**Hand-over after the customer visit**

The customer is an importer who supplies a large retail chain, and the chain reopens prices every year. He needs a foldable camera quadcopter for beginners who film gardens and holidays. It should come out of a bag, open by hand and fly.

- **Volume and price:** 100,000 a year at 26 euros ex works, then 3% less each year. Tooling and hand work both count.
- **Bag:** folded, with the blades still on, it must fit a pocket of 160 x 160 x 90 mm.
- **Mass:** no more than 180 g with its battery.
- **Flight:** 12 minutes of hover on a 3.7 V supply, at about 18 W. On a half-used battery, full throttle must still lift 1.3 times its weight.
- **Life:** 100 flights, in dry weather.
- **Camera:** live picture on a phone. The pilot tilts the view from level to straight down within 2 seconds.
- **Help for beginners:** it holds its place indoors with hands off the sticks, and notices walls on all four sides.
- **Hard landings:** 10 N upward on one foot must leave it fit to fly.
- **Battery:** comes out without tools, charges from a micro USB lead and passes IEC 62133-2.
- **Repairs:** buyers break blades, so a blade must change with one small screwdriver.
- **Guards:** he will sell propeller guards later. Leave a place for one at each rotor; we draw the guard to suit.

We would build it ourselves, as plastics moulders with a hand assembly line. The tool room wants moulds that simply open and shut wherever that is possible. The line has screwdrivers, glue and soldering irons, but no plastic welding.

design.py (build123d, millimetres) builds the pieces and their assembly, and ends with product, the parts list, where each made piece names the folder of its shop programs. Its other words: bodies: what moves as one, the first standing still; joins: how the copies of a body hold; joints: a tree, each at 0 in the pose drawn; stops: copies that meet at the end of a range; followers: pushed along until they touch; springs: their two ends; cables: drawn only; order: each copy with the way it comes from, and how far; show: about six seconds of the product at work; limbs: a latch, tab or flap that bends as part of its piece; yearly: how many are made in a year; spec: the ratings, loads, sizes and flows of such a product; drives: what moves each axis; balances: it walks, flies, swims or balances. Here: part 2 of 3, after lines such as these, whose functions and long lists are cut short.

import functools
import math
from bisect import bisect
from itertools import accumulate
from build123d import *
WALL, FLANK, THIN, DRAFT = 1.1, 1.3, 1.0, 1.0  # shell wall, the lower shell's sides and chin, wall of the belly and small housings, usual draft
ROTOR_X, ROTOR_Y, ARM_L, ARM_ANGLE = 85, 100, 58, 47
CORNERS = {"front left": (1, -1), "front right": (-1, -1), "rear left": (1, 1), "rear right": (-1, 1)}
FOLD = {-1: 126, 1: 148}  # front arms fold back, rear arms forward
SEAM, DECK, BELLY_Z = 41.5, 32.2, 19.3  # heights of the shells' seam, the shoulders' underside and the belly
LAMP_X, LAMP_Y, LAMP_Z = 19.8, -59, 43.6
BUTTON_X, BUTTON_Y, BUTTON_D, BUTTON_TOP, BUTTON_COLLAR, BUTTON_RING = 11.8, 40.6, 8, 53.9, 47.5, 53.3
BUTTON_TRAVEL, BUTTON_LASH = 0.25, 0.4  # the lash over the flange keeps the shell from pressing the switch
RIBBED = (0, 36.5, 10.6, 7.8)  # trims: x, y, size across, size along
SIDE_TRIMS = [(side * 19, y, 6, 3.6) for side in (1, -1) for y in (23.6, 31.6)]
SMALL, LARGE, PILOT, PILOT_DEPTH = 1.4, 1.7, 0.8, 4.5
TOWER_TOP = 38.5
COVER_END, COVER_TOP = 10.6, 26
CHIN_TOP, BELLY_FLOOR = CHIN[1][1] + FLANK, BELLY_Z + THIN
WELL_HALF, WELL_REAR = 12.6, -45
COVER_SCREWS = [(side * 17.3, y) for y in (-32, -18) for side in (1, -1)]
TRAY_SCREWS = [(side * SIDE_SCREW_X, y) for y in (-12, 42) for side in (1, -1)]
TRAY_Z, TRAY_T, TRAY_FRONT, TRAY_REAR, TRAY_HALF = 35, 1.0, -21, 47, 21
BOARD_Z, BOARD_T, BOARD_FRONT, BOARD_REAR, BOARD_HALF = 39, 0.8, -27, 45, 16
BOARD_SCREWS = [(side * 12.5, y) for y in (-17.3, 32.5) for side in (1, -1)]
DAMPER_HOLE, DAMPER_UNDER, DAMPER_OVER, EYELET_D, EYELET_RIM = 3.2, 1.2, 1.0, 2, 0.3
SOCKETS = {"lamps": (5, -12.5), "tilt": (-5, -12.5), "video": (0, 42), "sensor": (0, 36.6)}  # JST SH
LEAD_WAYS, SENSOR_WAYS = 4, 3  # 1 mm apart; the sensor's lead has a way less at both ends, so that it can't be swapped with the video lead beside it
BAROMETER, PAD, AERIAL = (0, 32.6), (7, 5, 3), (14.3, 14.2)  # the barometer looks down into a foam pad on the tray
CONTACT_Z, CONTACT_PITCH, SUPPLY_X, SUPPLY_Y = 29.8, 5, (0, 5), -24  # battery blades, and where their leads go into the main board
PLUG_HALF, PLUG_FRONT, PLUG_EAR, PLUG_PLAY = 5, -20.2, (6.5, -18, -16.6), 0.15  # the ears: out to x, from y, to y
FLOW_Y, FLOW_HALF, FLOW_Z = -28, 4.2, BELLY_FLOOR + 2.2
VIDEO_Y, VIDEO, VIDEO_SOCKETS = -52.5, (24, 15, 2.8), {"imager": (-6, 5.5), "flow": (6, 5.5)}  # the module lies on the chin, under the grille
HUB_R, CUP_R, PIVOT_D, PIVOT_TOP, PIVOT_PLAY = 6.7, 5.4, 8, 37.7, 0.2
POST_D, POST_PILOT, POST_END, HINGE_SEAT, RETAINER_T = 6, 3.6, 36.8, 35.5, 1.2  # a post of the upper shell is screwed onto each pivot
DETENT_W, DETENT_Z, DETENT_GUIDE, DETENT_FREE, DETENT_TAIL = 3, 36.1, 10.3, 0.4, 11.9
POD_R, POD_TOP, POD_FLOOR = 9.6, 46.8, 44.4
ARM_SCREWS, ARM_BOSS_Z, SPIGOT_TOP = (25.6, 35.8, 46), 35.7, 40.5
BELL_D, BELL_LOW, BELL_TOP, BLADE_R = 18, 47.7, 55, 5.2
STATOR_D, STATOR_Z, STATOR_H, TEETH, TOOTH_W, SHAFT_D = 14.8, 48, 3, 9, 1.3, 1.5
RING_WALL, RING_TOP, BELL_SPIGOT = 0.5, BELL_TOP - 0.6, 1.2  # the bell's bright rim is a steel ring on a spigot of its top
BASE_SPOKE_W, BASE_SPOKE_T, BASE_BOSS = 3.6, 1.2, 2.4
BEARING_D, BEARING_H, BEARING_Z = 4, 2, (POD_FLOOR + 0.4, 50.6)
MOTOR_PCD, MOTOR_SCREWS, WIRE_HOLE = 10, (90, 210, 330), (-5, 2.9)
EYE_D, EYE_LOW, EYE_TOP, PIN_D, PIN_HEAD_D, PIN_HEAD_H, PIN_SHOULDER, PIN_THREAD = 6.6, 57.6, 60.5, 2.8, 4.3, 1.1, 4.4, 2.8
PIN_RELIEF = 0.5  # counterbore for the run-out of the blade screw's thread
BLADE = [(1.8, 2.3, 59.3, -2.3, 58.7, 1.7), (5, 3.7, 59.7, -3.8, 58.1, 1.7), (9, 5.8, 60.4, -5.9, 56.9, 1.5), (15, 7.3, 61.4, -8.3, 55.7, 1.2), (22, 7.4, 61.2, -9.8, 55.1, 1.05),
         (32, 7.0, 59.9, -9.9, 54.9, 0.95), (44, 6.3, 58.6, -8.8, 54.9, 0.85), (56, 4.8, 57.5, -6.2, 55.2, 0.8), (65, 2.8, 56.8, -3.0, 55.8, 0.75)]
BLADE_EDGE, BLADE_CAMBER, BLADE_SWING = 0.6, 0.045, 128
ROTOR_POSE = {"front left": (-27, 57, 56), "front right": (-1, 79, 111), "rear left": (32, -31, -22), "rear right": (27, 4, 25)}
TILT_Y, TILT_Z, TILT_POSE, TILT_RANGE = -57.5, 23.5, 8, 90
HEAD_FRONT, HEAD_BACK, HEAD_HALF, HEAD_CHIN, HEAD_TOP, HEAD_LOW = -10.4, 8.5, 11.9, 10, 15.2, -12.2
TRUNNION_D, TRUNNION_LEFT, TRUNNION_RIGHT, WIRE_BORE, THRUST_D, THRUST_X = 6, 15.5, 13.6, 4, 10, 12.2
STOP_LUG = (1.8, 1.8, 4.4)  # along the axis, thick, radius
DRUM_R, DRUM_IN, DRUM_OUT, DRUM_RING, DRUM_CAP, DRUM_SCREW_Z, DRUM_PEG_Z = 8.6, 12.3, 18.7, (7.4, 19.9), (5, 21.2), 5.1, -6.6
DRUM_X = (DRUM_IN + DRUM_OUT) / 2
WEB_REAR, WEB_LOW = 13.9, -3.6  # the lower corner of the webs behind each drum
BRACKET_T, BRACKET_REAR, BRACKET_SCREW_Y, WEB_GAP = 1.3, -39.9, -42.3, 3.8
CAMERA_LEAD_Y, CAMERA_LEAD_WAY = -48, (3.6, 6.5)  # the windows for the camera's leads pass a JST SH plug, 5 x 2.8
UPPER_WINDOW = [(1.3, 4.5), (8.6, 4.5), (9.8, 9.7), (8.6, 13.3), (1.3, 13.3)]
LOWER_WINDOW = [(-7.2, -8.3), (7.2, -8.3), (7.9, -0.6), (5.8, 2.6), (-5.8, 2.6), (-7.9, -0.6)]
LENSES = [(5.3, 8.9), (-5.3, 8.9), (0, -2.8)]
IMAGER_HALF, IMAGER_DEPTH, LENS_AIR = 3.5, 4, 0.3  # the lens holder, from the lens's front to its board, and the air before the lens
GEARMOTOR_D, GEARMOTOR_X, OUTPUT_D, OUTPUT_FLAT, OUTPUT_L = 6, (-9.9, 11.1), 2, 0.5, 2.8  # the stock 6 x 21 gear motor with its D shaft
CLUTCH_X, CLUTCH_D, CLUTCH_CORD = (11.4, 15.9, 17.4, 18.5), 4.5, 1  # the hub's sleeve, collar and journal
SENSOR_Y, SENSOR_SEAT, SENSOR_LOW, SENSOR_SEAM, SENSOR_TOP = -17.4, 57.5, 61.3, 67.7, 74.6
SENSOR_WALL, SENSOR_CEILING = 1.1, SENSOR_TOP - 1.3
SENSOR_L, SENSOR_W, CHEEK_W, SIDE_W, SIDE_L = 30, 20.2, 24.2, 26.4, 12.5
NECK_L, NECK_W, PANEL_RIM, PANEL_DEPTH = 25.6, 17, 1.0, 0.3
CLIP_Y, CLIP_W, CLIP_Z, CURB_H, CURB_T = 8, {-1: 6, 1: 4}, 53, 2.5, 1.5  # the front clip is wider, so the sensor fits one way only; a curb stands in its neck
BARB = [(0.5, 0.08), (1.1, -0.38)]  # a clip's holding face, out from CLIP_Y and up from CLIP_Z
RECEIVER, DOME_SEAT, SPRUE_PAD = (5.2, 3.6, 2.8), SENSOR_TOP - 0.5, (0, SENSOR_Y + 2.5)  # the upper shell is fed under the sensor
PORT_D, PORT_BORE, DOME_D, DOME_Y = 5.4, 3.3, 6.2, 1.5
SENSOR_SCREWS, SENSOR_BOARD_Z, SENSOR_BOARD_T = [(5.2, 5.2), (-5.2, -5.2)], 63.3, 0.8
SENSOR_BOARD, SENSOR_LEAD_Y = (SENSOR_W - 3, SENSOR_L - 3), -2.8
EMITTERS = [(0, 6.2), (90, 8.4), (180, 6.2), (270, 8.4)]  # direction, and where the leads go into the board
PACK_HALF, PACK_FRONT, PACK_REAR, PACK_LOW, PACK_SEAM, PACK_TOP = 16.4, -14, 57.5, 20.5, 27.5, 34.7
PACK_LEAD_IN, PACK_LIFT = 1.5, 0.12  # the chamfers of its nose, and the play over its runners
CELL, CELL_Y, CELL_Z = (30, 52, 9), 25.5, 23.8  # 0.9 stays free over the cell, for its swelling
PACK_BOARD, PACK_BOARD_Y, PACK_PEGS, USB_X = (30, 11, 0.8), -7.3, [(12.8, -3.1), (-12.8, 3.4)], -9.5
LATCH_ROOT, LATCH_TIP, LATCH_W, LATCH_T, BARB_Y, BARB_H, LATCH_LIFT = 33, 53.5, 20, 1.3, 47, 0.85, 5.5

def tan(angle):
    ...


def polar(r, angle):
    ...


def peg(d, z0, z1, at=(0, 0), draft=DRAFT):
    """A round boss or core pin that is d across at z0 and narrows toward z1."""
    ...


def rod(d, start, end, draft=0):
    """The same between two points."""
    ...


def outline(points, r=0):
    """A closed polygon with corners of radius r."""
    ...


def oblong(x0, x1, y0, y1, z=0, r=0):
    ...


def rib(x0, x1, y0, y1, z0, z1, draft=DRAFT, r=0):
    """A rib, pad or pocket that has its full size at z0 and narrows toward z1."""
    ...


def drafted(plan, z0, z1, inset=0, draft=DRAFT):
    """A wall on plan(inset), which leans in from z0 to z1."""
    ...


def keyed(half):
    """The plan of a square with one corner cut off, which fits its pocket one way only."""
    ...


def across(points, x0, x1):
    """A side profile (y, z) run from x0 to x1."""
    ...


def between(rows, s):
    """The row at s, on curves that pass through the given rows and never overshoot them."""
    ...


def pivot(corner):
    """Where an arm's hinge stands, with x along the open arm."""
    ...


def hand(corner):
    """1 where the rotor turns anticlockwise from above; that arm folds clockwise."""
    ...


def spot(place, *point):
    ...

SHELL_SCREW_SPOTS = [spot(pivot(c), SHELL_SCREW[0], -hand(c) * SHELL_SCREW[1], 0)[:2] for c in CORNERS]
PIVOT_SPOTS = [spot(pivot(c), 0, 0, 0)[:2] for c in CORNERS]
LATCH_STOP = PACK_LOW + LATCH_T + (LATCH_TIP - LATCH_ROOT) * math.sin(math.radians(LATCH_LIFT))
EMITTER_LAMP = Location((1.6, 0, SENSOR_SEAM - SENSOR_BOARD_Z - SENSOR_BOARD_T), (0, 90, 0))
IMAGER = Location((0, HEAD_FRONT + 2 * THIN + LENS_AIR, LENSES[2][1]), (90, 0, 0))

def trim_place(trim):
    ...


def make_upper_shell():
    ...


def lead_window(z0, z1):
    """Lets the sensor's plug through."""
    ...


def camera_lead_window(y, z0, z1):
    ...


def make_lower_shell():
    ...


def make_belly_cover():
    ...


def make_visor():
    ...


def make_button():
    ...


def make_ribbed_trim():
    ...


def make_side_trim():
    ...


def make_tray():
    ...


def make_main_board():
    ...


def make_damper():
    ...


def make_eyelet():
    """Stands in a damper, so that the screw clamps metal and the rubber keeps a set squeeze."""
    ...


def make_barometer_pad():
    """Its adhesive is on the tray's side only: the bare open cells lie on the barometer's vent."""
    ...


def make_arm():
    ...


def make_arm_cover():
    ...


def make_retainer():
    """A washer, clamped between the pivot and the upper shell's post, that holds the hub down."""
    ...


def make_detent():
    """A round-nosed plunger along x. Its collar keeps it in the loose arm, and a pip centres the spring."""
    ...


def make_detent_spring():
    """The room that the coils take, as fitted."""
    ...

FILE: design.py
# ---------------------------------------------------------------- motors and blades
def make_motor_base():
    with BuildPart() as base:
        with BuildSketch(Plane.XY.offset(POD_FLOOR)):
            with PolarLocations(0, len(MOTOR_SCREWS), MOTOR_SCREWS[0]):
                Rectangle(POD_R, BASE_SPOKE_W, align=(Align.MIN, Align.CENTER))
            Circle(POD_R - 1.35, mode=Mode.INTERSECT)
        extrude(amount=BASE_SPOKE_T)
        for angle in MOTOR_SCREWS:
            add(peg(3.2, POD_FLOOR, POD_FLOOR + BASE_BOSS, polar(MOTOR_PCD / 2, angle), 0))
            add(peg(1.6, POD_FLOOR, POD_FLOOR + BASE_BOSS, polar(MOTOR_PCD / 2, angle), 0), mode=Mode.SUBTRACT)
        add(peg(BEARING_D + 1.4, POD_FLOOR, BEARING_Z[1] + BEARING_H, draft=0))
        add([peg(BEARING_D - 0.6, POD_FLOOR, BELL_TOP, draft=0), peg(BEARING_D, POD_FLOOR, BEARING_Z[0] + BEARING_H, draft=0), peg(BEARING_D, BEARING_Z[1], BELL_TOP, draft=0)], mode=Mode.SUBTRACT)
    return base.part


def make_stator():
    with BuildPart() as stator:
        with BuildSketch(Plane.XY.offset(STATOR_Z)):
            Circle(STATOR_D / 2)
            Circle(STATOR_D / 2 - 0.6, mode=Mode.SUBTRACT)
            with PolarLocations(STATOR_D / 2, TEETH, 180 / TEETH):
                Rectangle(2, 1.2, mode=Mode.SUBTRACT)
            with PolarLocations(5.2, TEETH):
                Rectangle(3.6, TOOTH_W)
            Circle(3.7)
            Circle(BEARING_D / 2 + 0.7, mode=Mode.SUBTRACT)
        extrude(amount=STATOR_H)
    return stator.part


def make_winding():
    """18 turns of 0.26 mm wire on each tooth, in star."""
    with BuildPart() as winding:
        with BuildSketch(Plane.YZ.offset(3.9)):
            with Locations((0, STATOR_Z + STATOR_H / 2)):
                RectangleRounded(TOOTH_W + 1.4, STATOR_H + 1.8, 1)
                Rectangle(TOOTH_W, STATOR_H, mode=Mode.SUBTRACT)
        coil = extrude(amount=2.7, mode=Mode.PRIVATE)
        with PolarLocations(0, TEETH):
            add(coil)
        with BuildSketch(Plane.XY.offset(STATOR_Z - 0.8)):  # the links between the coils
            Circle(4.4)
            Circle(3.6, mode=Mode.SUBTRACT)
        extrude(amount=0.6)
    return winding.part


def make_bearing():
    with BuildPart() as bearing:
        with BuildSketch():
            Circle(BEARING_D / 2)
            Circle(SHAFT_D / 2 + 0.01, mode=Mode.SUBTRACT)
        extrude(amount=BEARING_H)
    return bearing.part


def make_bell():
    r, race = BELL_D / 2, BEARING_Z[1] + BEARING_H + 0.05
    seats, bore, spigot_end = [(BLADE_R, 0), (-BLADE_R, 0)], r - RING_WALL, RING_TOP - BELL_SPIGOT
    with BuildPart() as bell:
        with BuildSketch(Plane.XZ):
            Polygon((0, POD_FLOOR - 0.6), (SHAFT_D / 2, POD_FLOOR - 0.6), (SHAFT_D / 2, race), (1.2, race), (2, BELL_TOP - 0.9), (bore - 0.5, BELL_TOP - 0.9), (bore - 0.5, spigot_end), (bore, spigot_end),
                    (bore, RING_TOP), (r, RING_TOP), (r - 0.7, BELL_TOP), (1.4, BELL_TOP), (1.1, BELL_TOP - 0.3), (SHAFT_D / 2, BELL_TOP - 0.3), (SHAFT_D / 2, BELL_TOP), (0, BELL_TOP), align=None)
        revolve(axis=Axis.Z)
        with BuildSketch(Plane.XY.offset(BELL_TOP)) as windows:
            Circle(r - 1.4)
            Circle(3.1, mode=Mode.SUBTRACT)
            Rectangle(BELL_D, 4, mode=Mode.SUBTRACT)
            Rectangle(2.6, BELL_D, mode=Mode.SUBTRACT)
            fillet(windows.vertices(), 0.9)
        extrude(amount=-0.9, mode=Mode.SUBTRACT)
        add([peg(3.6, BELL_TOP, BELL_TOP - PIN_THREAD - 0.1, at, 0) for at in seats])
        add([peg(d, BELL_TOP, BELL_TOP - deep, at, 0) for at in seats for d, deep in ((2, 3), (2.1, PIN_RELIEF))], mode=Mode.SUBTRACT)
        with BuildSketch(Plane.XY.offset(BEARING_Z[0] - 0.45)):  # the shaft's clip
            Circle(1.3)
        extrude(amount=0.4)
    return bell.part


def make_motor_ring():
    """The bell's plated steel rim, which closes the flux behind the magnets."""
    with BuildPart() as ring:
        with BuildSketch(Plane.XY.offset(BELL_LOW)):
            Circle(BELL_D / 2)
            Circle(BELL_D / 2 - RING_WALL, mode=Mode.SUBTRACT)
        extrude(amount=RING_TOP - BELL_LOW)
    return ring.part


def make_magnets():
    """The room that twelve arcs, 2.8 wide, take in the ring, with the glue between them."""
    with BuildPart() as magnets:
        with BuildSketch(Plane.XY.offset(STATOR_Z - 0.3)):
            Circle(BELL_D / 2 - RING_WALL)
            Circle(STATOR_D / 2 + 0.2, mode=Mode.SUBTRACT)
        extrude(amount=STATOR_H + 0.6)
    return magnets.part


def blade_rows():
    """Even stations along the blade: radius, the two edges and the middle of the camber line, thickness."""
    rows = [between(BLADE, BLADE[0][0] + (BLADE[-1][0] - BLADE[0][0]) * k / 17) for k in range(18)]
    return [(r, (a, za), (b, zb), ((a + b) / 2, (za + zb) / 2 + BLADE_CAMBER * (a - b - 4)), t) for r, a, za, b, zb, t in rows]


def make_blade(way):
    """way: 1 for a rotor that turns anticlockwise from above, -1 for its mirror image."""
    sections = []
    for r, *line, t in blade_rows():
        top, bottom = ([Vector(r, way * y, z + s * h / 2) for (y, z), h in zip(line, (BLADE_EDGE, BLADE_EDGE, t))] for s in (1, -1))
        sections.append(Wire([Edge.make_spline([top[0], top[2], top[1]], parameters=[0, 1, 2]), Edge.make_line(top[1], bottom[1]),
                              Edge.make_spline([bottom[1], bottom[2], bottom[0]], parameters=[0, 1, 2]), Edge.make_line(bottom[0], top[0])]))
    seat = BELL_TOP + PIN_SHOULDER - 0.2
    with BuildPart() as blade:
        add(Solid.make_loft(sections))
        with BuildSketch(Plane.XZ):
            Polygon((0, BELL_TOP), (2.7, BELL_TOP), (2.8, EYE_LOW), (EYE_D / 2, EYE_LOW + 0.3), (EYE_D / 2, EYE_TOP - 0.3), (EYE_D / 2 - 0.3, EYE_TOP), (0, EYE_TOP), align=None)
        revolve(axis=Axis.Z)
        add([peg(PIN_HEAD_D + 0.4, seat, EYE_TOP + 1, draft=0), peg(PIN_D + 0.28, BELL_TOP, seat, draft=0.5)], mode=Mode.SUBTRACT)
    return blade.part


def make_blade_a():
    return make_blade(-1)


def make_blade_b():
    return make_blade(1)


def cross(size, arm):
    """The outline of a cross recess."""
    quarter = [(size / 2, -arm / 2), (size / 2, arm / 2), (arm / 2, arm / 2)]
    return [(x * c - y * s, x * s + y * c) for c, s in ((1, 0), (0, 1), (-1, 0), (0, -1)) for x, y in quarter]


PIN_PROFILE = [(0, -PIN_THREAD), (1, -PIN_THREAD), (1, 0), (PIN_D / 2, 0), (PIN_D / 2, PIN_SHOULDER), (PIN_HEAD_D / 2, PIN_SHOULDER), (PIN_HEAD_D / 2, PIN_SHOULDER + PIN_HEAD_H - 0.25),
               (PIN_HEAD_D / 2 - 0.25, PIN_SHOULDER + PIN_HEAD_H), (0, PIN_SHOULDER + PIN_HEAD_H)]
PIN_RECESS, PIN_RECESS_DEPTH = cross(2.1, 0.5), 1.1


def make_blade_screw():
    """M2 shoulder screw; the shoulder stands on z = 0."""
    with BuildPart() as screw:
        with BuildSketch(Plane.XZ):
            Polygon(*PIN_PROFILE, align=None)
        revolve(axis=Axis.Z)
        with BuildSketch(Plane.XY.offset(PIN_SHOULDER + PIN_HEAD_H)):
            Polygon(*PIN_RECESS, align=None)
        extrude(amount=-PIN_RECESS_DEPTH, mode=Mode.SUBTRACT)
    return screw.part


def make_screw(d, length, head_d, head_h, tip):
    """Pan-head screw with a cross recess."""
    with BuildPart() as screw:
        with BuildSketch(Plane.XZ):
            Polygon((0, -length), (tip / 2, -length), (d / 2, -length + (d - tip)), (d / 2, 0), (head_d / 2, 0), (head_d / 2, 0.55 * head_h), (0.35 * head_d, head_h), (0, head_h), align=None)
        revolve(axis=Axis.Z)
        with BuildSketch(Plane.XY.offset(head_h)):
            Polygon(*cross(d * 1.1, d / 4), align=None)
        extrude(amount=-0.65 * head_h, mode=Mode.SUBTRACT)
    return screw.part


# ---------------------------------------------------------------- camera
def head_form(end, inset):
    """Half of the head, from its split through the axis to the face or the back."""
    def section(y, less, top, low):
        half, chin = HEAD_HALF - less - inset, HEAD_CHIN - less - inset
        return outline([(-chin, y, low + inset), (chin, y, low + inset), (half, y, 1), (half, y, top - inset), (-half, y, top - inset), (-half, y, 1)], 3.6 - inset)

    y = end - math.copysign(inset, end)
    far = section(y, 0.5, HEAD_TOP - 0.2, HEAD_LOW + 0.3) if end < 0 else section(y, 0.6, HEAD_TOP - 2.6, HEAD_LOW + 2.6)
    with BuildPart() as half:
        add(Solid.make_loft([section(0, 0, HEAD_TOP, HEAD_LOW), far], ruled=True))
        if not inset:
            fillet(half.faces().sort_by(Axis.Y)[0 if end < 0 else -1].edges(), 0.8)
    return half.part


def thrust_boss(end, d, x):
    """Half a round boss or pocket about the axis, whose flat ends have draft."""
    with BuildPart() as boss:
        add(rod(d, (-x - 1, 0, 0), (x + 1, 0, 0)))
        add(Rot(-math.copysign(90, end), 0, 0) * rib(-x, x, -d, d, 0, d, 0.7), mode=Mode.INTERSECT)
    return boss.part


def head_half(end):
    """A hollow half with its two half trunnions, each on a thrust collar."""
    axis = (-TRUNNION_RIGHT, 0, 0), (TRUNNION_LEFT, 0, 0)
    with BuildPart() as half:
        add(rod(TRUNNION_D, *axis))
        chamfer(half.edges().filter_by(GeomType.CIRCLE), 0.3)
        split(bisect_by=Plane.XZ, keep=Keep.TOP if end < 0 else Keep.BOTTOM)
        add([head_form(end, 0), thrust_boss(end, THRUST_D, THRUST_X)])
        add([head_form(end, THIN), thrust_boss(end, THRUST_D - 2 * THIN, THRUST_X - THIN), rod(WIRE_BORE, *axis)], mode=Mode.SUBTRACT)
    return half.part


def make_camera_front():
    with BuildPart() as front:
        add(head_half(HEAD_FRONT))
        with BuildSketch(Plane.XZ.offset(-HEAD_FRONT)):
            for window in (UPPER_WINDOW, [(-x, z) for x, z in UPPER_WINDOW[::-1]], LOWER_WINDOW):
                add(Face(outline(window, 1.1)))
        extrude(amount=-THIN, mode=Mode.SUBTRACT)
    return front.part


def make_camera_back():
    wall = HEAD_BACK - THIN
    with BuildPart() as back:
        add(head_half(HEAD_BACK))
        for x in (GEARMOTOR_X[0] + 2.4, GEARMOTOR_X[1] - 3.6):  # saddles, in which the gear motor is glued
            with BuildSketch(Plane.XZ.offset(-wall)):
                with Locations((x, 0)):
                    Rectangle(1.2, GEARMOTOR_D + 2.4)
            extrude(amount=wall, taper=0.5)
        add(rod(GEARMOTOR_D + 0.06, (GEARMOTOR_X[0], 0, 0), (GEARMOTOR_X[1], 0, 0)), mode=Mode.SUBTRACT)
        # A lug on the left trunnion meets the drum's cap when the head is level, and the roof of its hollow when it looks down
        add(rib(TRUNNION_LEFT - STOP_LUG[0], TRUNNION_LEFT, 0, STOP_LUG[1], -STOP_LUG[2], -WIRE_BORE / 2 - 0.3, 0))
        for z in (HEAD_TOP - THIN - 0.1, HEAD_LOW + THIN + 0.1):  # lips locate the front
            with BuildPart():
                add(Rot(90, 0, 0) * rib(-4, 4, z - math.copysign(1.3, z), z + math.copysign(0.6, z), -6, 0))
                add(head_form(HEAD_BACK, THIN / 2), mode=Mode.INTERSECT)
            add(Rot(90, 0, 0) * rib(-3.9, 3.9, z - math.copysign(1.24, z), z, 0, 1.3, 4))
    return back.part


def make_camera_window():
    with BuildPart() as window:
        with BuildSketch(Plane.XZ.offset(-HEAD_FRONT - THIN)):
            add(Face(outline([(-8.4, -9.5), (8.4, -9.5), (10.2, 1), (10.2, 13.8), (-10.2, 13.8), (-10.2, 1)], 2.6)))
        extrude(amount=-THIN)
        with BuildSketch(Plane.XZ.offset(-HEAD_FRONT - THIN)):
            with Locations(LENSES[:2]):
                Circle(1.6)
            with Locations(LENSES[2]):  # the imager's field of 70 degrees needs a flat of 3.6
                Circle(2.1)
        extrude(amount=0.2, taper=10)
        with Locations(IMAGER):  # a keyed pocket centres and levels the imager, which is glued by the rim of its board
            add(drafted(keyed(IMAGER_HALF), LENS_AIR, -IMAGER_DEPTH, -1.1, 0.6))
            add(drafted(keyed(IMAGER_HALF), LENS_AIR, -IMAGER_DEPTH, -0.03, -0.6), mode=Mode.SUBTRACT)
    return window.part


def make_imager():
    """Looks along z; the front of its lens is on z = 0."""
    with BuildPart() as imager:
        add([peg(5.5, 0, -1.8, draft=0), drafted(keyed(IMAGER_HALF), -1.8, -IMAGER_DEPTH, 0, 0), rib(-4.2, 4.2, -4.2, 4.2, -IMAGER_DEPTH, -IMAGER_DEPTH - 0.7, 0)])
    return imager.part


def make_gearmotor():
    with BuildPart() as case:
        add(rod(GEARMOTOR_D, (GEARMOTOR_X[0], 0, 0), (GEARMOTOR_X[1], 0, 0)))
        add(rod(OUTPUT_D + 0.06, (GEARMOTOR_X[1] - 3, 0, 0), (GEARMOTOR_X[1], 0, 0)), mode=Mode.SUBTRACT)
    return case.part


def make_gearmotor_shaft():
    face = GEARMOTOR_X[1]
    with BuildPart() as shaft:
        add(rod(OUTPUT_D, (face - 2.95, 0, 0), (face + OUTPUT_L, 0, 0)))
        add(rib(face + 0.2, face + OUTPUT_L, -2, 2, OUTPUT_FLAT, 2, 0), mode=Mode.SUBTRACT)
    return shaft.part

def make_clutch_hub():
    """About the tilt axis: a sleeve on the gear motor's D shaft, a collar, and the journal of the O-ring."""
    (start, step, collar, end), sleeve, rim, journal, bore = CLUTCH_X, WIRE_BORE / 2 - 0.15, TRUNNION_D / 2 - 0.15, CLUTCH_D / 2 + 0.01, OUTPUT_D / 2 - 0.015
    with BuildPart() as hub:
        with BuildSketch():
            Polygon((start, bore + 0.15), (start, sleeve - 0.02), (step, sleeve + 0.03), (step, rim - 0.02), (collar, rim), (collar, journal), (end - 0.2, journal), (end, journal - 0.2),
                    (end, bore - 0.04), (start + 0.15, bore), align=None)
        revolve(axis=Axis.X)
        add(rib(start, collar, -1.2, 1.2, OUTPUT_FLAT, 1.2, 0))
    return hub.part


def make_clutch_ring():
    with BuildPart() as ring:
        Torus((CLUTCH_D + CLUTCH_CORD) / 2, CLUTCH_CORD / 2)
    return ring.part


def drum_pocket(x, way):
    """The hollow of a half drum, open at the split; way is 1 in the bracket, -1 in a cap."""
    with BuildPart() as pocket:
        with BuildSketch(Plane.XZ):
            with Locations((x, -1.35)):
                Rectangle(DRUM_OUT - DRUM_IN - 2.4 if way > 0 else 1.6, 6.5)
            with Locations((x, 0)):
                Rectangle(DRUM_OUT - DRUM_IN - 2.4, 3.8)
        extrude(amount=-way * DRUM_R, taper=DRAFT)
        add(rod(2 * (DRUM_R - 1.2), (x - 4, 0, 0), (x + 4, 0, 0)), mode=Mode.INTERSECT)
    return pocket.part


def bracket_gap():
    """The room between the drums, in which the head swings."""
    return Rot(-90, 0, 0) * rib(-DRUM_IN, DRUM_IN, -12, 12, WELL_REAR - TILT_Y, -12, -0.6)


def web_gap(x, start, low):
    """The room between a drum's two webs, open to the rear."""
    return Rot(-90, 0, 0) * rib(x - WEB_GAP / 2, x + WEB_GAP / 2, -12, -low, start, BRACKET_REAR - TILT_Y + 1, -0.6)


def drum_outlet():
    """Opens the back of the right drum, under the plate, for the leads and their plugs."""
    under = DECK - TILT_Z - BRACKET_T - 0.12
    return Rot(-90, 0, 0) * rib(-DRUM_X - WEB_GAP / 2 + 0.05, -DRUM_X + WEB_GAP / 2 - 0.05, 0.1 - under, 4.7, PILOT_DEPTH + THIN, DRUM_R + 0.5, -0.6)


def make_camera_bracket():
    """About the tilt axis: the rear halves of both drums, their outer discs, and the plate that goes under the nose, with two webs down to each drum."""
    top, rear = DECK - TILT_Z, BRACKET_REAR - TILT_Y
    with BuildPart() as bracket:
        add(rod(2 * DRUM_R, (-DRUM_OUT, 0, 0), (DRUM_OUT, 0, 0)))
        split(bisect_by=Plane.XZ, keep=Keep.BOTTOM)
        add(across([(0, top), (0, top - BRACKET_T - 0.2), (rear, top - BRACKET_T), (rear, top)], -DRUM_OUT, DRUM_OUT))
        with BuildPart():
            add(across([(2, WEB_LOW - 0.3), (WEB_REAR, WEB_LOW), (rear, top - BRACKET_T - 2), (rear, top), (2, top)], -DRUM_OUT, DRUM_OUT))
            add([web_gap(x, 1, -12) for x in (DRUM_X, -DRUM_X)], mode=Mode.SUBTRACT)
            add(Rot(-90, 0, 0) * rib(-DRUM_IN, DRUM_IN, -12, 12, WELL_REAR - TILT_Y, rear + 1, -0.6), mode=Mode.SUBTRACT)
        add(Rot(-90, 0, 0) * rib(-DRUM_OUT, DRUM_OUT, -12, 12, 0, rear, 0.6), mode=Mode.INTERSECT)
        for side in (1, -1):
            with BuildPart():
                with BuildSketch():
                    with BuildLine():
                        (ring, step), (cap, end) = DRUM_RING, DRUM_CAP
                        Polyline([(side * x, y) for x, y in ((end + 0.15, 0), (DRUM_OUT - 0.3, 0), (DRUM_OUT - 0.3, ring), (step - 0.5, ring), (step, cap + 0.2), (end - 0.2, cap))])
                        SagittaArc((side * (end - 0.2), cap), (side * (end + 0.15), 0), side * 0.09)
                    make_face()
                revolve(axis=Axis.X)
                add(Rot(90, 0, 0) * rib(-DRUM_OUT, DRUM_OUT, -12, 12, 0, 10, -0.7), mode=Mode.SUBTRACT)
        add([bracket_gap(), drum_pocket(DRUM_X, 1), drum_pocket(-DRUM_X, 1)], mode=Mode.SUBTRACT)
        add(rod(TRUNNION_D + 0.2, (-DRUM_X, 0, 0), (DRUM_OUT, 0, 0)), mode=Mode.SUBTRACT)  # carries both trunnions, and in the left drum the clutch's O-ring
        add(drum_outlet(), mode=Mode.SUBTRACT)
        add([rod(d, (x, 0, z), (x, deep, z), 0.5) for x in (DRUM_X, -DRUM_X) for d, z, deep in ((PILOT * SMALL + 0.03, DRUM_SCREW_Z, PILOT_DEPTH), (1.6, DRUM_PEG_Z, 2))], mode=Mode.SUBTRACT)
        add(bracket_holes(), mode=Mode.SUBTRACT)
    return bracket.part


def bracket_holes():
    top = DECK - TILT_Z
    under = top - BRACKET_T - 0.3
    return [*(peg(SMALL + 0.2, top, under, (x, BRACKET_SCREW_Y - TILT_Y), 0) for x in (DRUM_X, -DRUM_X)), camera_lead_window(CAMERA_LEAD_Y - TILT_Y, top, under)]


def make_drum_cap():
    half = (DRUM_OUT - DRUM_IN) / 2 - 0.1
    with BuildPart() as cap:
        add(rod(2 * DRUM_R, (-half - 1, 0, 0), (half + 1, 0, 0)))
        add(Rot(90, 0, 0) * rib(-half, half, -12, 12, 0, 10, 0.7), mode=Mode.INTERSECT)
        add([drum_pocket(0, -1), rod(TRUNNION_D + 0.2, (-4, 0, 0), (4, 0, 0))], mode=Mode.SUBTRACT)
        add([rod(3.1, (0, -1.2, DRUM_SCREW_Z), (0, -DRUM_R, DRUM_SCREW_Z), -0.7), rod(SMALL + 0.15, (0, 0, DRUM_SCREW_Z), (0, -1.2, DRUM_SCREW_Z))], mode=Mode.SUBTRACT)
        add(rod(1.45, (0, 0, DRUM_PEG_Z), (0, 1.5, DRUM_PEG_Z), 3))
    return cap.part


# ---------------------------------------------------------------- obstacle sensor
def sensor_form(way, inset):
    """The solid base (way -1) or lid (way 1): a box with a cheek and a port block on each side."""
    box, cheek, block = (SENSOR_TOP, SENSOR_SEAM + 2.1, SENSOR_TOP - 2.6) if way > 0 else (SENSOR_LOW, SENSOR_LOW + 1.2, SENSOR_LOW + 1.3)
    with BuildPart() as form:
        for wide, long, end, r in ((SENSOR_W, SENSOR_L + 2 * PANEL_DEPTH * (not inset), box - 0.2 * (way > 0 and inset > 0), 0.6), (CHEEK_W, SENSOR_L - 1, cheek, 0.6), (SIDE_W, SIDE_L, block, 0.4)):
            add(rib(inset - wide / 2, wide / 2 - inset, inset - long / 2, long / 2 - inset, SENSOR_SEAM, end - way * inset, 1.5, 0 if inset else r))
        if not inset:  # a shallow panel in each end
            z = box - way * PANEL_RIM
            for s in (1, -1):
                y0, y1 = SENSOR_L / 2, SENSOR_L / 2 - abs(z - SENSOR_SEAM) * tan(1.5)
                add(across([(s * y0, SENSOR_SEAM), (s * y1, z), (s * (y1 + 0.6), z + way * 0.6), (s * (y0 + 1), SENSOR_SEAM)], PANEL_RIM - SENSOR_W / 2, SENSOR_W / 2 - PANEL_RIM), mode=Mode.SUBTRACT)
        if way > 0 and not inset:  # the port blocks slope up to the lid
            foot = (SIDE_W / 2 - 0.3, SIDE_L / 2 - 0.3)
            add(Solid.make_loft([oblong(-x, x, -y, y, z) for x, y, z in ((*foot, block), (SENSOR_W / 2 - 0.6, SIDE_L / 2 - 0.6, block + 1.4))], ruled=True))
    return form.part


def sensor_half(way):
    """A hollow half with its four half ports."""
    ends = [((x, y, SENSOR_SEAM), (-x, -y, SENSOR_SEAM)) for x, y in ((SIDE_W / 2 + 0.9, 0), (0, SENSOR_L / 2 + 1.2))]
    with BuildPart() as half:
        add([rod(PORT_D, *pair) for pair in ends])
        split(bisect_by=Plane.XY.offset(SENSOR_SEAM), keep=Keep.TOP if way > 0 else Keep.BOTTOM)
        add(sensor_form(way, 0))
        add([sensor_form(way, SENSOR_WALL), *(rod(PORT_BORE, *pair) for pair in ends)], mode=Mode.SUBTRACT)
    return half.part


def clip_windows():
    """The room over each barb, right through the floor."""
    top = SENSOR_LOW + SENSOR_WALL + 0.5 - CLIP_Z
    window = [*BARB, (1.6, BARB[1][1]), (1.7, top), (0.41, top)]
    return [across([(s * (CLIP_Y + y), CLIP_Z + z) for y, z in window], -w / 2, w / 2) for s, w in CLIP_W.items()]


def make_sensor_base():
    floor = SENSOR_LOW + SENSOR_WALL
    with BuildPart() as base:
        add(sensor_half(-1))
        with BuildSketch(Plane.XY.offset(SENSOR_LOW)):
            SlotOverall(NECK_L, NECK_W, rotation=90)
        extrude(amount=SENSOR_SEAT - SENSOR_LOW, taper=DRAFT)
        with BuildSketch(Plane.XY.offset(SENSOR_SEAT)):
            SlotOverall(NECK_L - 2 * SENSOR_WALL, NECK_W - 2 * SENSOR_WALL, rotation=90)
        extrude(amount=SENSOR_LOW - SENSOR_SEAT, taper=DRAFT, mode=Mode.SUBTRACT)
        # Two clips hook under the upper shell; their barbs, 52 degrees to the pull, take up the play and let go at 20 to 30 N
        for s, w in CLIP_W.items():
            add(rib(-w / 2, w / 2, s * (CLIP_Y - 0.8), s * (CLIP_Y + 0.6), SENSOR_LOW, CLIP_Z + BARB[0][1], 0.5))
            hook = [(-0.72, BARB[0][1]), *BARB, (1.1, -0.8), (0.4, -2.2), (-0.65, -2.2)]
            add(across([(s * (CLIP_Y + y), CLIP_Z + z) for y, z in hook], 0.08 - w / 2, w / 2 - 0.08))
        add(clip_windows(), mode=Mode.SUBTRACT)
        add([peg(3.6, floor, SENSOR_BOARD_Z, at) for at in SENSOR_SCREWS])
        add([peg(2, floor, SENSOR_BOARD_Z, (-x, y)) for x, y in SENSOR_SCREWS])
        add([lead_window(SENSOR_LOW, floor), *(peg(SMALL + 0.2, SENSOR_LOW, SENSOR_BOARD_Z, at, 0) for at in SENSOR_SCREWS)], mode=Mode.SUBTRACT)
    return base.part


def make_sensor_lid():
    ceiling, board = SENSOR_CEILING, SENSOR_BOARD_Z + SENSOR_BOARD_T
    with BuildPart() as lid:
        add(sensor_half(1))
        with BuildSketch(Plane.XY.offset(SENSOR_TOP)):
            for x, long in ((1.7, 25), (3.2, 25), (4.7, 25), (6.2, 19), (7.7, 11)):
                with Locations((x, 0), (-x, 0)):
                    Rectangle(0.7, long)
            with Locations((0, DOME_Y)):
                Circle(DOME_D / 2 + 0.8, mode=Mode.SUBTRACT)
        extrude(amount=-0.25, mode=Mode.SUBTRACT)
        # An opaque shaft reaches down to the board round the receiver, so that light finds it only through the dome
        x, y = RECEIVER[0] / 2 + 0.1, RECEIVER[1] / 2 + 0.1
        add(rib(-x - 1.25, x + 1.25, DOME_Y - y - 1.25, DOME_Y + y + 1.25, ceiling, board, 0.5, 2))
        add(Location(SENSOR_SCREWS[0], 38) * rib(-2.4, 0, -0.7, 0.7, ceiling, board, 0.5))  # a web to the boss beside it
        add([rib(-x, x, DOME_Y - y, DOME_Y + y, DOME_SEAT, board, -0.5, 0.8), peg(DOME_D + 0.15, DOME_SEAT, SENSOR_TOP, (0, DOME_Y), 0)], mode=Mode.SUBTRACT)
        add([peg(3.6, ceiling, board, at, 0.6) for at in SENSOR_SCREWS])
        add([peg(PILOT * SMALL + 0.05, board, ceiling - 0.2, at, 0.5) for at in SENSOR_SCREWS], mode=Mode.SUBTRACT)
    return lid.part


def make_sensor_dome():
    r, centre = DOME_D / 2, SENSOR_TOP + 0.3
    with BuildPart() as dome:
        with BuildSketch(Plane.XZ):
            with BuildLine():
                Polyline((r, centre), (r, DOME_SEAT), (r - THIN, DOME_SEAT), (r - THIN - 0.05, centre))
                RadiusArc((r - THIN - 0.05, centre), (0, centre + r - THIN - 0.05), THIN + 0.05 - r)
                Line((0, centre + r - THIN - 0.05), (0, centre + r))
                RadiusArc((0, centre + r), (r, centre), r)
            make_face()
        revolve(axis=Axis.Z)
    return dome.part


def make_sensor_board():
    with BuildPart() as board:
        with BuildSketch():
            RectangleRounded(*SENSOR_BOARD, 1)
            with Locations(SENSOR_SCREWS):
                Circle(SMALL / 2 + 0.1, mode=Mode.SUBTRACT)
        extrude(amount=SENSOR_BOARD_T)
    return board.part


def make_lamp(leads=True):
    """3 mm leaded lamp, flange on z = 0."""
    with BuildPart() as lamp:
        Cylinder(1.5, 5.15, align=(Align.CENTER, Align.CENTER, Align.MIN))
        fillet(lamp.edges().sort_by(Axis.Z)[-1], 1.4)
        Cylinder(1.9, 1, align=(Align.CENTER, Align.CENTER, Align.MIN))
        if leads:
            add([rib(x - 0.25, x + 0.25, -0.25, 0.25, 0, -4, 0) for x in (1.25, -1.25)])
    return lamp.part


def make_emitter():
    """A 3 mm infrared lamp that looks along x, with its leads bent down to the board at z = 0."""
    high = EMITTER_LAMP.position.Z
    with BuildPart() as emitter:
        add(EMITTER_LAMP * make_lamp(False))
        for y in (1.25, -1.25):
            add([rib(-0.25, 0.25, y - 0.25, y + 0.25, 0, high + 0.25, 0), rib(0, 1.7, y - 0.25, y + 0.25, high - 0.25, high + 0.25, 0)])
    return emitter.part


def make_emitter_sleeve():
    """Black heat-shrink tube over an emitter, from its flange to its port."""
    with BuildPart() as sleeve:
        with BuildSketch(Plane.XZ):
            Polygon((1.9, 0), (2.15, 0), (2.15, 1.25), (1.75, 1.6), (1.75, 3.8), (1.5, 3.8), (1.5, 1.3), (1.9, 1), align=None)
        revolve(axis=Axis.Z)
    return sleeve.part


def make_receiver():
    """It stands on its leads, so high that its whole lens lies in the dome."""
    (wide, long, high), top = RECEIVER, DOME_SEAT - 0.15 - SENSOR_BOARD_Z - SENSOR_BOARD_T
    with BuildPart() as receiver:
        add([rib(x - 0.25, x + 0.25, -0.2, 0.2, 0, top - high, 0) for x in (-2, 0, 2)])
        add(rib(-wide / 2, wide / 2, -long / 2, long / 2, top - high, top, 0, 0.8))
        add(peg(3.2, top, top + 2.8, draft=0))
        fillet(receiver.edges().sort_by(Axis.Z)[-1], 1.4)
    return receiver.part


# ---------------------------------------------------------------- battery
def pack_form(end, inset):
    """One half of the case, solid, from the seam to the floor or the lid; its nose is chamfered to find the bay."""
    way, lead_in = math.copysign(1, end - PACK_SEAM), PACK_LEAD_IN + inset * math.sqrt(2)
    with BuildPart() as form:
        add(rib(inset - PACK_HALF, PACK_HALF - inset, PACK_FRONT + inset, PACK_REAR - inset, PACK_SEAM, end - way * inset, r=2.5 - inset))
        if not inset:
            chamfer(form.faces().sort_by(Axis.Z)[0 if way < 0 else -1].edges(), 0.5)
        add(across([(PACK_FRONT - 1, end - way * (lead_in + 1)), (PACK_FRONT + lead_in + 1, end + way), (PACK_FRONT - 1, end + way)], -20, 20), mode=Mode.SUBTRACT)
    return form.part


def pack_half(end):
    with BuildPart() as tub:
        add(pack_form(end, 0))
        add(pack_form(end, THIN), mode=Mode.SUBTRACT)
    return tub.part


def usb_notch(z0, z1):
    """Clears the lip of the micro USB socket, 8 x 3, which overhangs the board's edge."""
    return rib(USB_X - 4.3, USB_X + 4.6, PACK_FRONT - 1, PACK_FRONT + 2.5, z0, z1, 0)


def make_battery_base():
    floor, ledge, tongue = PACK_LOW + THIN, PACK_SEAM - PACK_BOARD[2], PACK_LOW + LATCH_T
    with BuildPart() as base:
        add(pack_half(PACK_LOW))
        add(usb_notch(PACK_SEAM - 0.6, PACK_SEAM), mode=Mode.SUBTRACT)
        add([rib(x - 0.55, x + 0.55, CELL_Y - 24, end, floor, CELL_Z) for x, end in ((12.8, CELL_Y + 24), (0, LATCH_ROOT - 3), (-12.8, CELL_Y + 24))])  # the cell is taped to these
        for x, y in PACK_PEGS:
            add([peg(2.6, floor, ledge, (x, PACK_BOARD_Y + y)), peg(1.45, ledge, PACK_SEAM, (x, PACK_BOARD_Y + y), 2)])
        add(rib(-4, 4, PACK_BOARD_Y + PACK_BOARD[1] / 2 + 0.1, PACK_BOARD_Y + PACK_BOARD[1] / 2 + 1.2, floor, PACK_SEAM, 0.6))
        # The latch is a thickened tongue of the floor, with a barb and a thumb pad
        add(across([(LATCH_ROOT - 3, floor), (LATCH_ROOT - 2, tongue), (LATCH_TIP, tongue), (LATCH_TIP, floor)], -LATCH_W / 2, LATCH_W / 2))
        with BuildSketch(Plane.XY.offset(PACK_LOW)):
            with Locations((0, LATCH_ROOT)):
                Rectangle(LATCH_W + 2.2, LATCH_TIP - LATCH_ROOT + 1.1, align=(Align.CENTER, Align.MIN))
                Rectangle(LATCH_W, LATCH_TIP - LATCH_ROOT, align=(Align.CENTER, Align.MIN), mode=Mode.SUBTRACT)
        extrude(amount=THIN, mode=Mode.SUBTRACT)
        add(across([(BARB_Y - 2.8, PACK_LOW), (BARB_Y - 0.6, PACK_LOW - BARB_H), (BARB_Y, PACK_LOW - BARB_H), (BARB_Y, PACK_LOW)], -4, 4))
        add(rib(-6, 6, LATCH_TIP - 2.7, LATCH_TIP - 0.3, PACK_LOW, PACK_LOW - 1.4, 10))
    return base.part


def pack_ports():
    """One stepped notch for the blade socket and the charging socket."""
    return [rib(-5.1, 5.1, PACK_FRONT - 1, PACK_FRONT + 2, PACK_SEAM - 0.5, PACK_SEAM + 4.6), usb_notch(PACK_SEAM - 0.5, PACK_SEAM + 2.9)]


def make_battery_lid():
    ceiling, behind, wall = PACK_TOP - THIN, CELL_Y + CELL[1] / 2 + 0.2, PACK_HALF - THIN
    with BuildPart() as lid:
        add(pack_half(PACK_TOP))
        add(pack_ports(), mode=Mode.SUBTRACT)
        add([peg(2.6, ceiling, PACK_SEAM, (x, PACK_BOARD_Y + y)) for x, y in PACK_PEGS])
        for s in (1, -1):
            # A runner under the tray keeps the latch down in its catch
            add(rib(s * 13.6, s * 14.8, PACK_FRONT + 3, PACK_REAR - 3, PACK_TOP, TRAY_Z - PACK_LIFT, 45))
            # Behind the cell, a rib stops the latch's tip before the tongue can reach the pouch
            add([rib(s * 4.4, s * 5.6, behind, PACK_REAR - 0.6, ceiling, PACK_SEAM, 0.5), rib(s * 4.46, s * 5.54, behind + 0.06, PACK_REAR - THIN - 0.12, PACK_SEAM, LATCH_STOP, 0.5)])
            for y in (CELL_Y - CELL[1] / 2 - 0.7, behind + 0.6):  # ribs at the cell's ends locate it and the lid
                add([rib(s * (wall - 2.4), s * (wall + 0.4), y - 0.55, y + 0.55, ceiling, PACK_SEAM, 0.5), rib(s * (wall - 2.34), s * (wall - 0.08), y - 0.49, y + 0.49, PACK_SEAM, PACK_SEAM - 1.3, 3)])
    return lid.part


def make_battery_board():
    with BuildPart() as board:
        with BuildSketch():
            RectangleRounded(*PACK_BOARD[:2], 1.5)
            with Locations(PACK_PEGS):
                Circle(0.8, mode=Mode.SUBTRACT)
        extrude(amount=PACK_BOARD[2])
    return board.part


def make_block(wide, long, high, r=0.5):  # bought parts that are plain blocks
    with BuildPart() as block:
        with BuildSketch():
            RectangleRounded(wide, long, r)
        extrude(amount=high)
    return block.part


def contact_blades(play):
    return [rib(x - 0.3 - play, x + 0.3 + play, PACK_FRONT - 1, PACK_FRONT + 4.5 + 10 * play, CONTACT_Z - 1.4 - play, CONTACT_Z + 1.4 + play, 0) for x in (CONTACT_PITCH / 2, -CONTACT_PITCH / 2)]


def make_battery_plug():
    """A panel plug with two ears and flying leads."""
    with BuildPart() as plug:
        ear, ahead, behind = PLUG_EAR
        add([rib(-PLUG_HALF, PLUG_HALF, PLUG_FRONT, PACK_FRONT - 0.3, COVER_TOP + WALL, TRAY_Z, 0), rib(-ear, ear, ahead, behind, COVER_TOP + WALL, TRAY_Z, 0)])
        add(contact_blades(0))
    return plug.part


def make_battery_socket():
    with BuildPart() as socket:
        add(rib(-4.9, 4.9, PACK_FRONT, PACK_FRONT + 6.5, PACK_SEAM, PACK_SEAM + 4.4, 0))
        add(contact_blades(0.02), mode=Mode.SUBTRACT)
    return socket.part


def make_lead_socket(ways=LEAD_WAYS):  # JST SH, upright
    half, mouth, key = ways / 2 + 1, ways / 2 + 0.5, ways / 2 - 1
    with BuildPart() as socket:
        add(rib(-half, half, -1.45, 1.45, 0, 4.25, 0))
        add([rib(-mouth, mouth, -0.7, 1.0, 1, 4.25, 0), rib(-key, key, -1.1, 0, 1, 4.25, 0)], mode=Mode.SUBTRACT)
    return socket.part


def make_lead_plug(ways=LEAD_WAYS):
    half, key = ways / 2 + 0.52, ways / 2 - 1
    with BuildPart() as plug:
        add([rib(-half, half, -0.7, 1.0, 1, 4.25, 0), rib(-key, key, -1.1, 0, 1, 4.25, 0), rib(-half, half, -1.4, 1.4, 4.25, 5.8, 0)])
    return plug.part


def make_video_module():
    """With its two sockets for the cameras."""
    with BuildPart() as module:
        add(make_block(*VIDEO))
        with Locations([(*at, VIDEO[2]) for at in VIDEO_SOCKETS.values()]):
            add(make_lead_socket())
    return module.part


def make_switch():
    with BuildPart() as switch:
        add(rib(-2.25, 2.25, -2.25, 2.25, 0, 1.2, 0))
        add(peg(2.1, 0.7 - BUTTON_TRAVEL, 1.2, draft=0), mode=Mode.SUBTRACT)
    return switch.part


def make_switch_plunger():
    with BuildPart() as plunger:
        add(peg(2, 0.7, 1.6, draft=0))
    return plunger.part


def make_flow_camera():
    with BuildPart() as camera:
        add([peg(5.1, 0, -3, draft=0), drafted(keyed(FLOW_HALF), 0, 2.2, 0, 0)])
    return camera.part


# ---------------------------------------------------------------- places
UP, DOWN, FORWARD = (0, 0, 0), (180, 0, 0), (90, 0, 0)  # where a screw's head looks
AXLE = Pos(0, TILT_Y, TILT_Z)
HEAD = AXLE * Rot(TILT_POSE, 0, 0)
SENSOR = Pos(0, SENSOR_Y, 0)
BOARD_TOP = BOARD_Z + BOARD_T
ARMS = [pivot(c) for c in CORNERS]
MOTORS = [arm * Pos(ARM_L, 0, 0) for arm in ARMS]
BELLS = [Location(spot(motor, 0, 0, 0), (0, 0, ROTOR_POSE[c][0])) for c, motor in zip(CORNERS, MOTORS)]
BLADES = {(c, k): bell * Rot(0, 0, 180 * k) * Location((BLADE_R, 0, 0), (0, 0, ROTOR_POSE[c][1 + k])) for c, bell in zip(CORNERS, BELLS) for k in (0, 1)}
LEAD_SOCKETS = [Pos(*SOCKETS[name], BOARD_TOP) for name in ("lamps", "tilt", "video")]
SENSOR_SOCKETS = [Pos(*SOCKETS["sensor"], BOARD_TOP), SENSOR * Location((0, SENSOR_LEAD_Y, SENSOR_BOARD_Z), DOWN)]
VIDEO_MODULE = Pos(0, VIDEO_Y, CHIN_TOP)
LEAD_PLUGS = [*LEAD_SOCKETS, *(VIDEO_MODULE * Pos(*at, VIDEO[2]) for at in VIDEO_SOCKETS.values())]
EMITTER_PLACES = [SENSOR * Rot(0, 0, way) * Pos(r, 0, SENSOR_BOARD_Z + SENSOR_BOARD_T) for way, r in EMITTERS]
BUTTONS = [Pos(x, BUTTON_Y, 0) for x in (BUTTON_X, -BUTTON_X)]

if __name__ == "__main__":
    arm, cover, retainer, blade_a, blade_b, blade_screw = make_arm(), make_arm_cover(), make_retainer(), make_blade_a(), make_blade_b(), make_blade_screw()
    base, stator, winding, bearing, bell, ring, magnets = make_motor_base(), make_stator(), make_winding(), make_bearing(), make_bell(), make_motor_ring(), make_magnets()
    detent, spring, eyelet = make_detent(), make_detent_spring(), make_eyelet()
    short, long, stout, metric = make_screw(SMALL, 5, 2.7, 1.15, 0.6), make_screw(SMALL, 7, 2.7, 1.15, 0.6), make_screw(LARGE, 6, 3.2, 1.4, 0.7), make_screw(1.6, 3, 3.2, 1.3, 1.3)
    button, side_trim, drum_cap, damper, lamp, emitter = make_button(), make_side_trim(), make_drum_cap(), make_damper(), make_lamp(), make_emitter()
    medium, sleeve = make_screw(SMALL, 6, 2.7, 1.15, 0.6), make_emitter_sleeve()
    switch, plunger, lead_socket, lead_plug = make_switch(), make_switch_plunger(), make_lead_socket(), make_lead_plug()
    sensor_socket, sensor_plug = make_lead_socket(SENSOR_WAYS), make_lead_plug(SENSOR_WAYS)
    assembly = Compound(children=[
        Pos() * make_lower_shell(),  # Lower shell-1
        Pos() * make_upper_shell(),  # Upper shell-1
        Pos() * make_belly_cover(),  # Belly cover-1
        Pos() * make_visor(),  # Visor-1
        *[Location((x, LAMP_Y + 1, LAMP_Z), FORWARD) * lamp for x in (LAMP_X, -LAMP_X)],  # Lamp
        *[place * button for place in BUTTONS],  # Button
        trim_place(RIBBED) * make_ribbed_trim(),  # Ribbed trim-1
        *[trim_place(trim) * side_trim for trim in SIDE_TRIMS],  # Side trim
        *[Location((*at, TOWER_TOP - WALL), DOWN) * stout for at in SHELL_SCREW_SPOTS],  # Shell screw
        *[Location((*at, COVER_TOP - WALL), DOWN) * short for at in COVER_SCREWS],  # Belly screw
        Pos(0, FLOW_Y, FLOW_Z) * make_flow_camera(),  # Flow camera-1
        Pos() * make_tray(),  # Tray-1
        *[Location((*at, TRAY_Z + TRAY_T), UP) * short for at in TRAY_SCREWS],  # Tray screw
        VIDEO_MODULE * make_video_module(),  # Video module-1
        Pos(0, 0, BOARD_Z) * make_main_board(),  # Main board-1
        *[Pos(*at, BOARD_Z) * damper for at in BOARD_SCREWS],  # Damper
        *[Pos(*at, BOARD_Z) * eyelet for at in BOARD_SCREWS],  # Eyelet
        *[Location((*at, BOARD_TOP + DAMPER_OVER + EYELET_RIM), UP) * medium for at in BOARD_SCREWS],  # Board screw
        Location((*BAROMETER, BOARD_Z), DOWN) * make_block(2.5, 2, 0.95, 0.1),  # Barometer-1
        Pos(*BAROMETER, TRAY_Z + TRAY_T) * make_barometer_pad(),  # Barometer pad-1
        Pos() * make_battery_plug(),  # Battery plug-1
        *[place * Pos(0, 0, BOARD_TOP) * switch for place in BUTTONS],  # Switch
        *[place * Pos(0, 0, BOARD_TOP) * plunger for place in BUTTONS],  # Switch plunger
        *[place * lead_socket for place in LEAD_SOCKETS],  # Lead socket
        *[place * lead_plug for place in LEAD_PLUGS],  # Lead plug
        *[place * sensor_socket for place in SENSOR_SOCKETS],  # Sensor socket
        *[place * sensor_plug for place in SENSOR_SOCKETS],  # Sensor plug
        *[place * arm for place in ARMS],  # Arm
        *[place * cover for place in ARMS],  # Arm cover
        *[place * Location((u, 0, ARM_BOSS_Z - THIN), DOWN) * short for place in ARMS for u in ARM_SCREWS],  # Arm screw
        *[place * Pos(0, 0, DETENT_Z) * detent for place in ARMS],  # Detent
        *[place * Location((DETENT_TAIL, 0, DETENT_Z), (0, 90, 0)) * spring for place in ARMS],  # Detent spring
        *[Pos(*at, PIVOT_TOP) * retainer for at in PIVOT_SPOTS],  # Hinge retainer
        *[Location((*at, HINGE_SEAT), DOWN) * stout for at in PIVOT_SPOTS],  # Hinge screw
        *[place * base for place in MOTORS],  # Motor base
        *[place * stator for place in MOTORS],  # Motor stator
        *[place * winding for place in MOTORS],  # Motor winding
        *[place * Pos(0, 0, z) * bearing for place in MOTORS for z in BEARING_Z],  # Motor bearing
        *[place * bell for place in BELLS],  # Motor bell
        *[place * ring for place in BELLS],  # Motor ring
        *[place * magnets for place in BELLS],  # Motor magnets
        *[place * Location((*polar(MOTOR_PCD / 2, angle), POD_FLOOR - 1.2), DOWN) * metric for place in MOTORS for angle in MOTOR_SCREWS],  # Motor screw
        *[place * blade_a for (c, _), place in BLADES.items() if hand(c) < 0],  # Blade A
        *[place * blade_b for (c, _), place in BLADES.items() if hand(c) > 0],  # Blade B
        *[place * Pos(x, 0, BELL_TOP) * blade_screw for place in BELLS for x in (BLADE_R, -BLADE_R)],  # Blade screw
        AXLE * make_camera_bracket(),  # Camera bracket-1
        *[Location((x, BRACKET_SCREW_Y, DECK - BRACKET_T - 0.03), DOWN) * short for x in (DRUM_X, -DRUM_X)],  # Bracket screw
        *[AXLE * Pos(x, 0, 0) * drum_cap for x in (DRUM_X, -DRUM_X)],  # Drum cap

        *[AXLE * Location((x, -1.2, DRUM_SCREW_Z), FORWARD) * short for x in (DRUM_X, -DRUM_X)],  # Drum screw
        HEAD * make_camera_front(),  # Camera front-1
        HEAD * make_camera_back(),  # Camera back-1
        HEAD * make_camera_window(),  # Camera window-1
        HEAD * IMAGER * make_imager(),  # Imager-1
        HEAD * make_gearmotor(),  # Tilt motor-1
        AXLE * make_gearmotor_shaft(),  # Tilt motor shaft-1
        AXLE * make_clutch_hub(),  # Clutch hub-1
        AXLE * Location((CLUTCH_X[2] + CLUTCH_CORD / 2, 0, 0), (0, 90, 0)) * make_clutch_ring(),  # Clutch ring-1
        SENSOR * make_sensor_base(),  # Sensor base-1
        SENSOR * make_sensor_lid(),  # Sensor lid-1
        SENSOR * Pos(0, DOME_Y, 0) * make_sensor_dome(),  # Sensor dome-1
        SENSOR * Pos(0, 0, SENSOR_BOARD_Z) * make_sensor_board(),  # Sensor board-1
        *[place * emitter for place in EMITTER_PLACES],  # Emitter
        *[place * EMITTER_LAMP * sleeve for place in EMITTER_PLACES],  # Emitter sleeve
        SENSOR * Pos(0, DOME_Y, SENSOR_BOARD_Z + SENSOR_BOARD_T) * make_receiver(),  # Receiver-1
        *[SENSOR * Location((*at, SENSOR_LOW), DOWN) * long for at in SENSOR_SCREWS],  # Sensor screw
        Pos() * make_battery_base(),  # Battery base-1
        Pos() * make_battery_lid(),  # Battery lid-1
        Pos(0, CELL_Y, CELL_Z) * make_block(*CELL, 1.5),  # Cell-1
        Pos(0, PACK_BOARD_Y, PACK_SEAM - PACK_BOARD[2]) * make_battery_board(),  # Battery board-1
        Pos() * make_battery_socket(),  # Battery socket-1
    ])

# ---------------------------------------------------------------- product
BLACK, SILVER = "#1e1e20 plastic", "chrome"
MOTOR = "brushless outrunner motor 1503, 2750 KV, 3.7 V 3 A"
GEARMOTOR = "planetary gear motor 6 mm, 700:1, 3 V 0.1 A"
SWITCH = "tact switch 4.5 x 4.5 SMD, 1.6 N"
# A rotor hovers at 5600 rpm and 0.005 N m (3.5 mN m per ampere). With 0.51 ohm in winding, leads and bridge and 0.03 in the shared supply, full throttle gives
# 7500 rpm and 0.72 N on a charged cell, and 6800 rpm and 0.6 N at 3.7 V: 1.8 and 1.5 times the weight. The arms are rated for THRUST newtons.
RATED_TORQUE, PEAK_TORQUE, ROTOR_RPM, THRUST = 0.006, 0.0105, 7500, 0.8


def moulded(folder, material="ABS", finish=BLACK, **more):
    return {"folder": folder, "material": material, "finish": finish, **more}


def bought(name, material, finish, grams, **more):
    return {"bought": name, "material": material, "finish": finish, "grams": grams, **more}


def tapping(d, length):
    return {"bought": f"TAPPING {d}x{length}", "finish": "blackened steel"}


def thread(male, d, pitch, at, z0, z1):
    return {"male": male, "d": d, "pitch": pitch, "from": [*at, z0], "to": [*at, z1]}


def copies(name, count, corner=0):
    """The copies of a piece; with corner 0 to 3, those that belong to that arm."""
    return [f"{name}-{corner * count + k + 1}" for k in range(count)]


def blade_copy(corner, k):
    return f"Blade {'A' if hand(corner) < 0 else 'B'}-{k + 1 + 2 * (CORNERS[corner][1] > 0)}"


def stowed(corner):
    """Bell across the arm, and both blades laid back along it."""
    bell, *swings = ROTOR_POSE[corner]
    turn = (pivot(corner).orientation.Z + 90 - bell) % 360
    return {f"{corner} rotor": round(turn), **{f"{corner} blade {k + 1}": way * 85 - swings[k] for k, way in enumerate((1, -1))}}


def folded(corner):
    return -hand(corner) * FOLD[CORNERS[corner][1]]


PIECES = {
    "Lower shell": moulded("lower_shell"), "Upper shell": moulded("upper_shell", finish="#404143 plastic"), "Belly cover": moulded("belly_cover"), "Visor": moulded("visor"),
    "Button": moulded("button", finish=SILVER), "Ribbed trim": moulded("ribbed_trim", finish=SILVER), "Side trim": moulded("side_trim", finish=SILVER), "Tray": moulded("tray"),
    "Arm": moulded("arm"), "Arm cover": moulded("arm_cover"), "Hinge retainer": moulded("retainer", "acetal (POM)", "white plastic"),
    "Detent": moulded("detent", "acetal (POM)", "white plastic"), "Detent spring": {"folder": "detent_spring", "material": "stainless steel 304", "finish": "steel"},
    "Blade A": moulded("blade_a", "PA6", "#76797d plastic"), "Blade B": moulded("blade_b", "PA6", "#76797d plastic"),
    "Blade screw": {"folder": "blade_screw", "material": "cold-heading steel C10C", "finish": "blackened steel", "threads": [thread(True, 2, 0.4, (0, 0), 0, -PIN_THREAD)]},
    "Camera bracket": moulded("camera_bracket"), "Drum cap": moulded("drum_cap"), "Camera front": moulded("camera_front"), "Camera back": moulded("camera_back"),
    "Camera window": moulded("camera_window", "PC", "clear"), "Clutch hub": moulded("clutch_hub", "acetal (POM)", "white plastic"),
    "Clutch ring": {"bought": f"ORING {CLUTCH_D}x{CLUTCH_CORD}", "material": "rubber NBR", "finish": "black rubber"},
    "Sensor base": moulded("sensor_base"), "Sensor lid": moulded("sensor_lid"), "Sensor dome": moulded("sensor_dome", "PC", "#0c0a0c plastic"),  # black to the eye, open to infrared
    "Battery base": moulded("battery_base"), "Battery lid": moulded("battery_lid"),
    "Main board": {"folder": "main_board", "material": "FR4"}, "Sensor board": {"folder": "sensor_board", "material": "FR4"}, "Battery board": {"folder": "battery_board", "material": "FR4"},
    "Barometer pad": {"folder": "barometer_pad", "material": "foam", "finish": "black foam"},
    "Motor base": bought(MOTOR, "aluminium 6061-T6", "black paint", 0.5, threads=[thread(False, 1.6, 0.35, polar(MOTOR_PCD / 2, a), POD_FLOOR, POD_FLOOR + BASE_BOSS) for a in MOTOR_SCREWS]),
    "Motor stator": bought(MOTOR, "electrical steel M270-35A", "dark green paint", 1.5), "Motor winding": bought(MOTOR, "copper", "copper", 0.9),
    "Motor bearing": bought(MOTOR, "bearing steel 100Cr6", "steel", 0.1), "Motor magnets": bought(MOTOR, "sintered neodymium N42", "dark grey paint", 0.8),
    "Motor ring": bought(MOTOR, "steel DC01", SILVER, 1.45),
    "Motor bell": bought(MOTOR, "aluminium 6061-T6", SILVER, 0.65, threads=[thread(False, 2, 0.4, (x, 0), BELL_TOP - PIN_RELIEF, BELL_TOP - PIN_THREAD - 0.1) for x in (BLADE_R, -BLADE_R)]),
    "Tilt motor": bought(GEARMOTOR, "steel", "steel", 1.2), "Tilt motor shaft": bought(GEARMOTOR, "steel", "steel", 0.1),
    "Imager": bought("USB camera module 720p with lens and four-wire lead, 3.3 V 0.1 A", "plastic", BLACK, 0.5), "Flow camera": bought("optical flow camera module with lens and four-wire lead, 3.3 V 0.03 A", "plastic", BLACK, 0.4),
    "Video module": bought("WiFi video module 2.4 GHz, 3.7 V 0.3 A", "FR4", "green plastic", 1.7),
    "Lamp": {"bought": "LED 3", "finish": "clear"}, "Emitter": bought("infrared LED 3 mm, 940 nm 20 mA", "epoxy", BLACK, 0.1), "Receiver": bought("infrared receiver 38 kHz, 3 V", "epoxy", BLACK, 0.2),
    "Emitter sleeve": bought("black heat-shrink tube 4 mm", "PVC", BLACK, 0.015),
    "Switch": bought(SWITCH, "plastic", "steel", 0.08), "Switch plunger": bought(SWITCH, "brass", "brass", 0.02),
    "Lead socket": bought("JST SH socket BM04B-SRSS-TB, 1 A", "PA6", "white plastic", 0.07), "Lead plug": bought("JST SH plug SHR-04V, 1 A", "PA6", "white plastic", 0.04),
    "Sensor socket": bought("JST SH socket BM03B-SRSS-TB, 1 A", "PA6", "white plastic", 0.06), "Sensor plug": bought("JST SH plug SHR-03V, 1 A", "PA6", "white plastic", 0.03),
    "Battery plug": bought("two-blade battery plug with 20 AWG leads, 15 A", "PA6", BLACK, 0.9), "Battery socket": bought("two-blade battery socket, 15 A", "PA6", BLACK, 0.5),
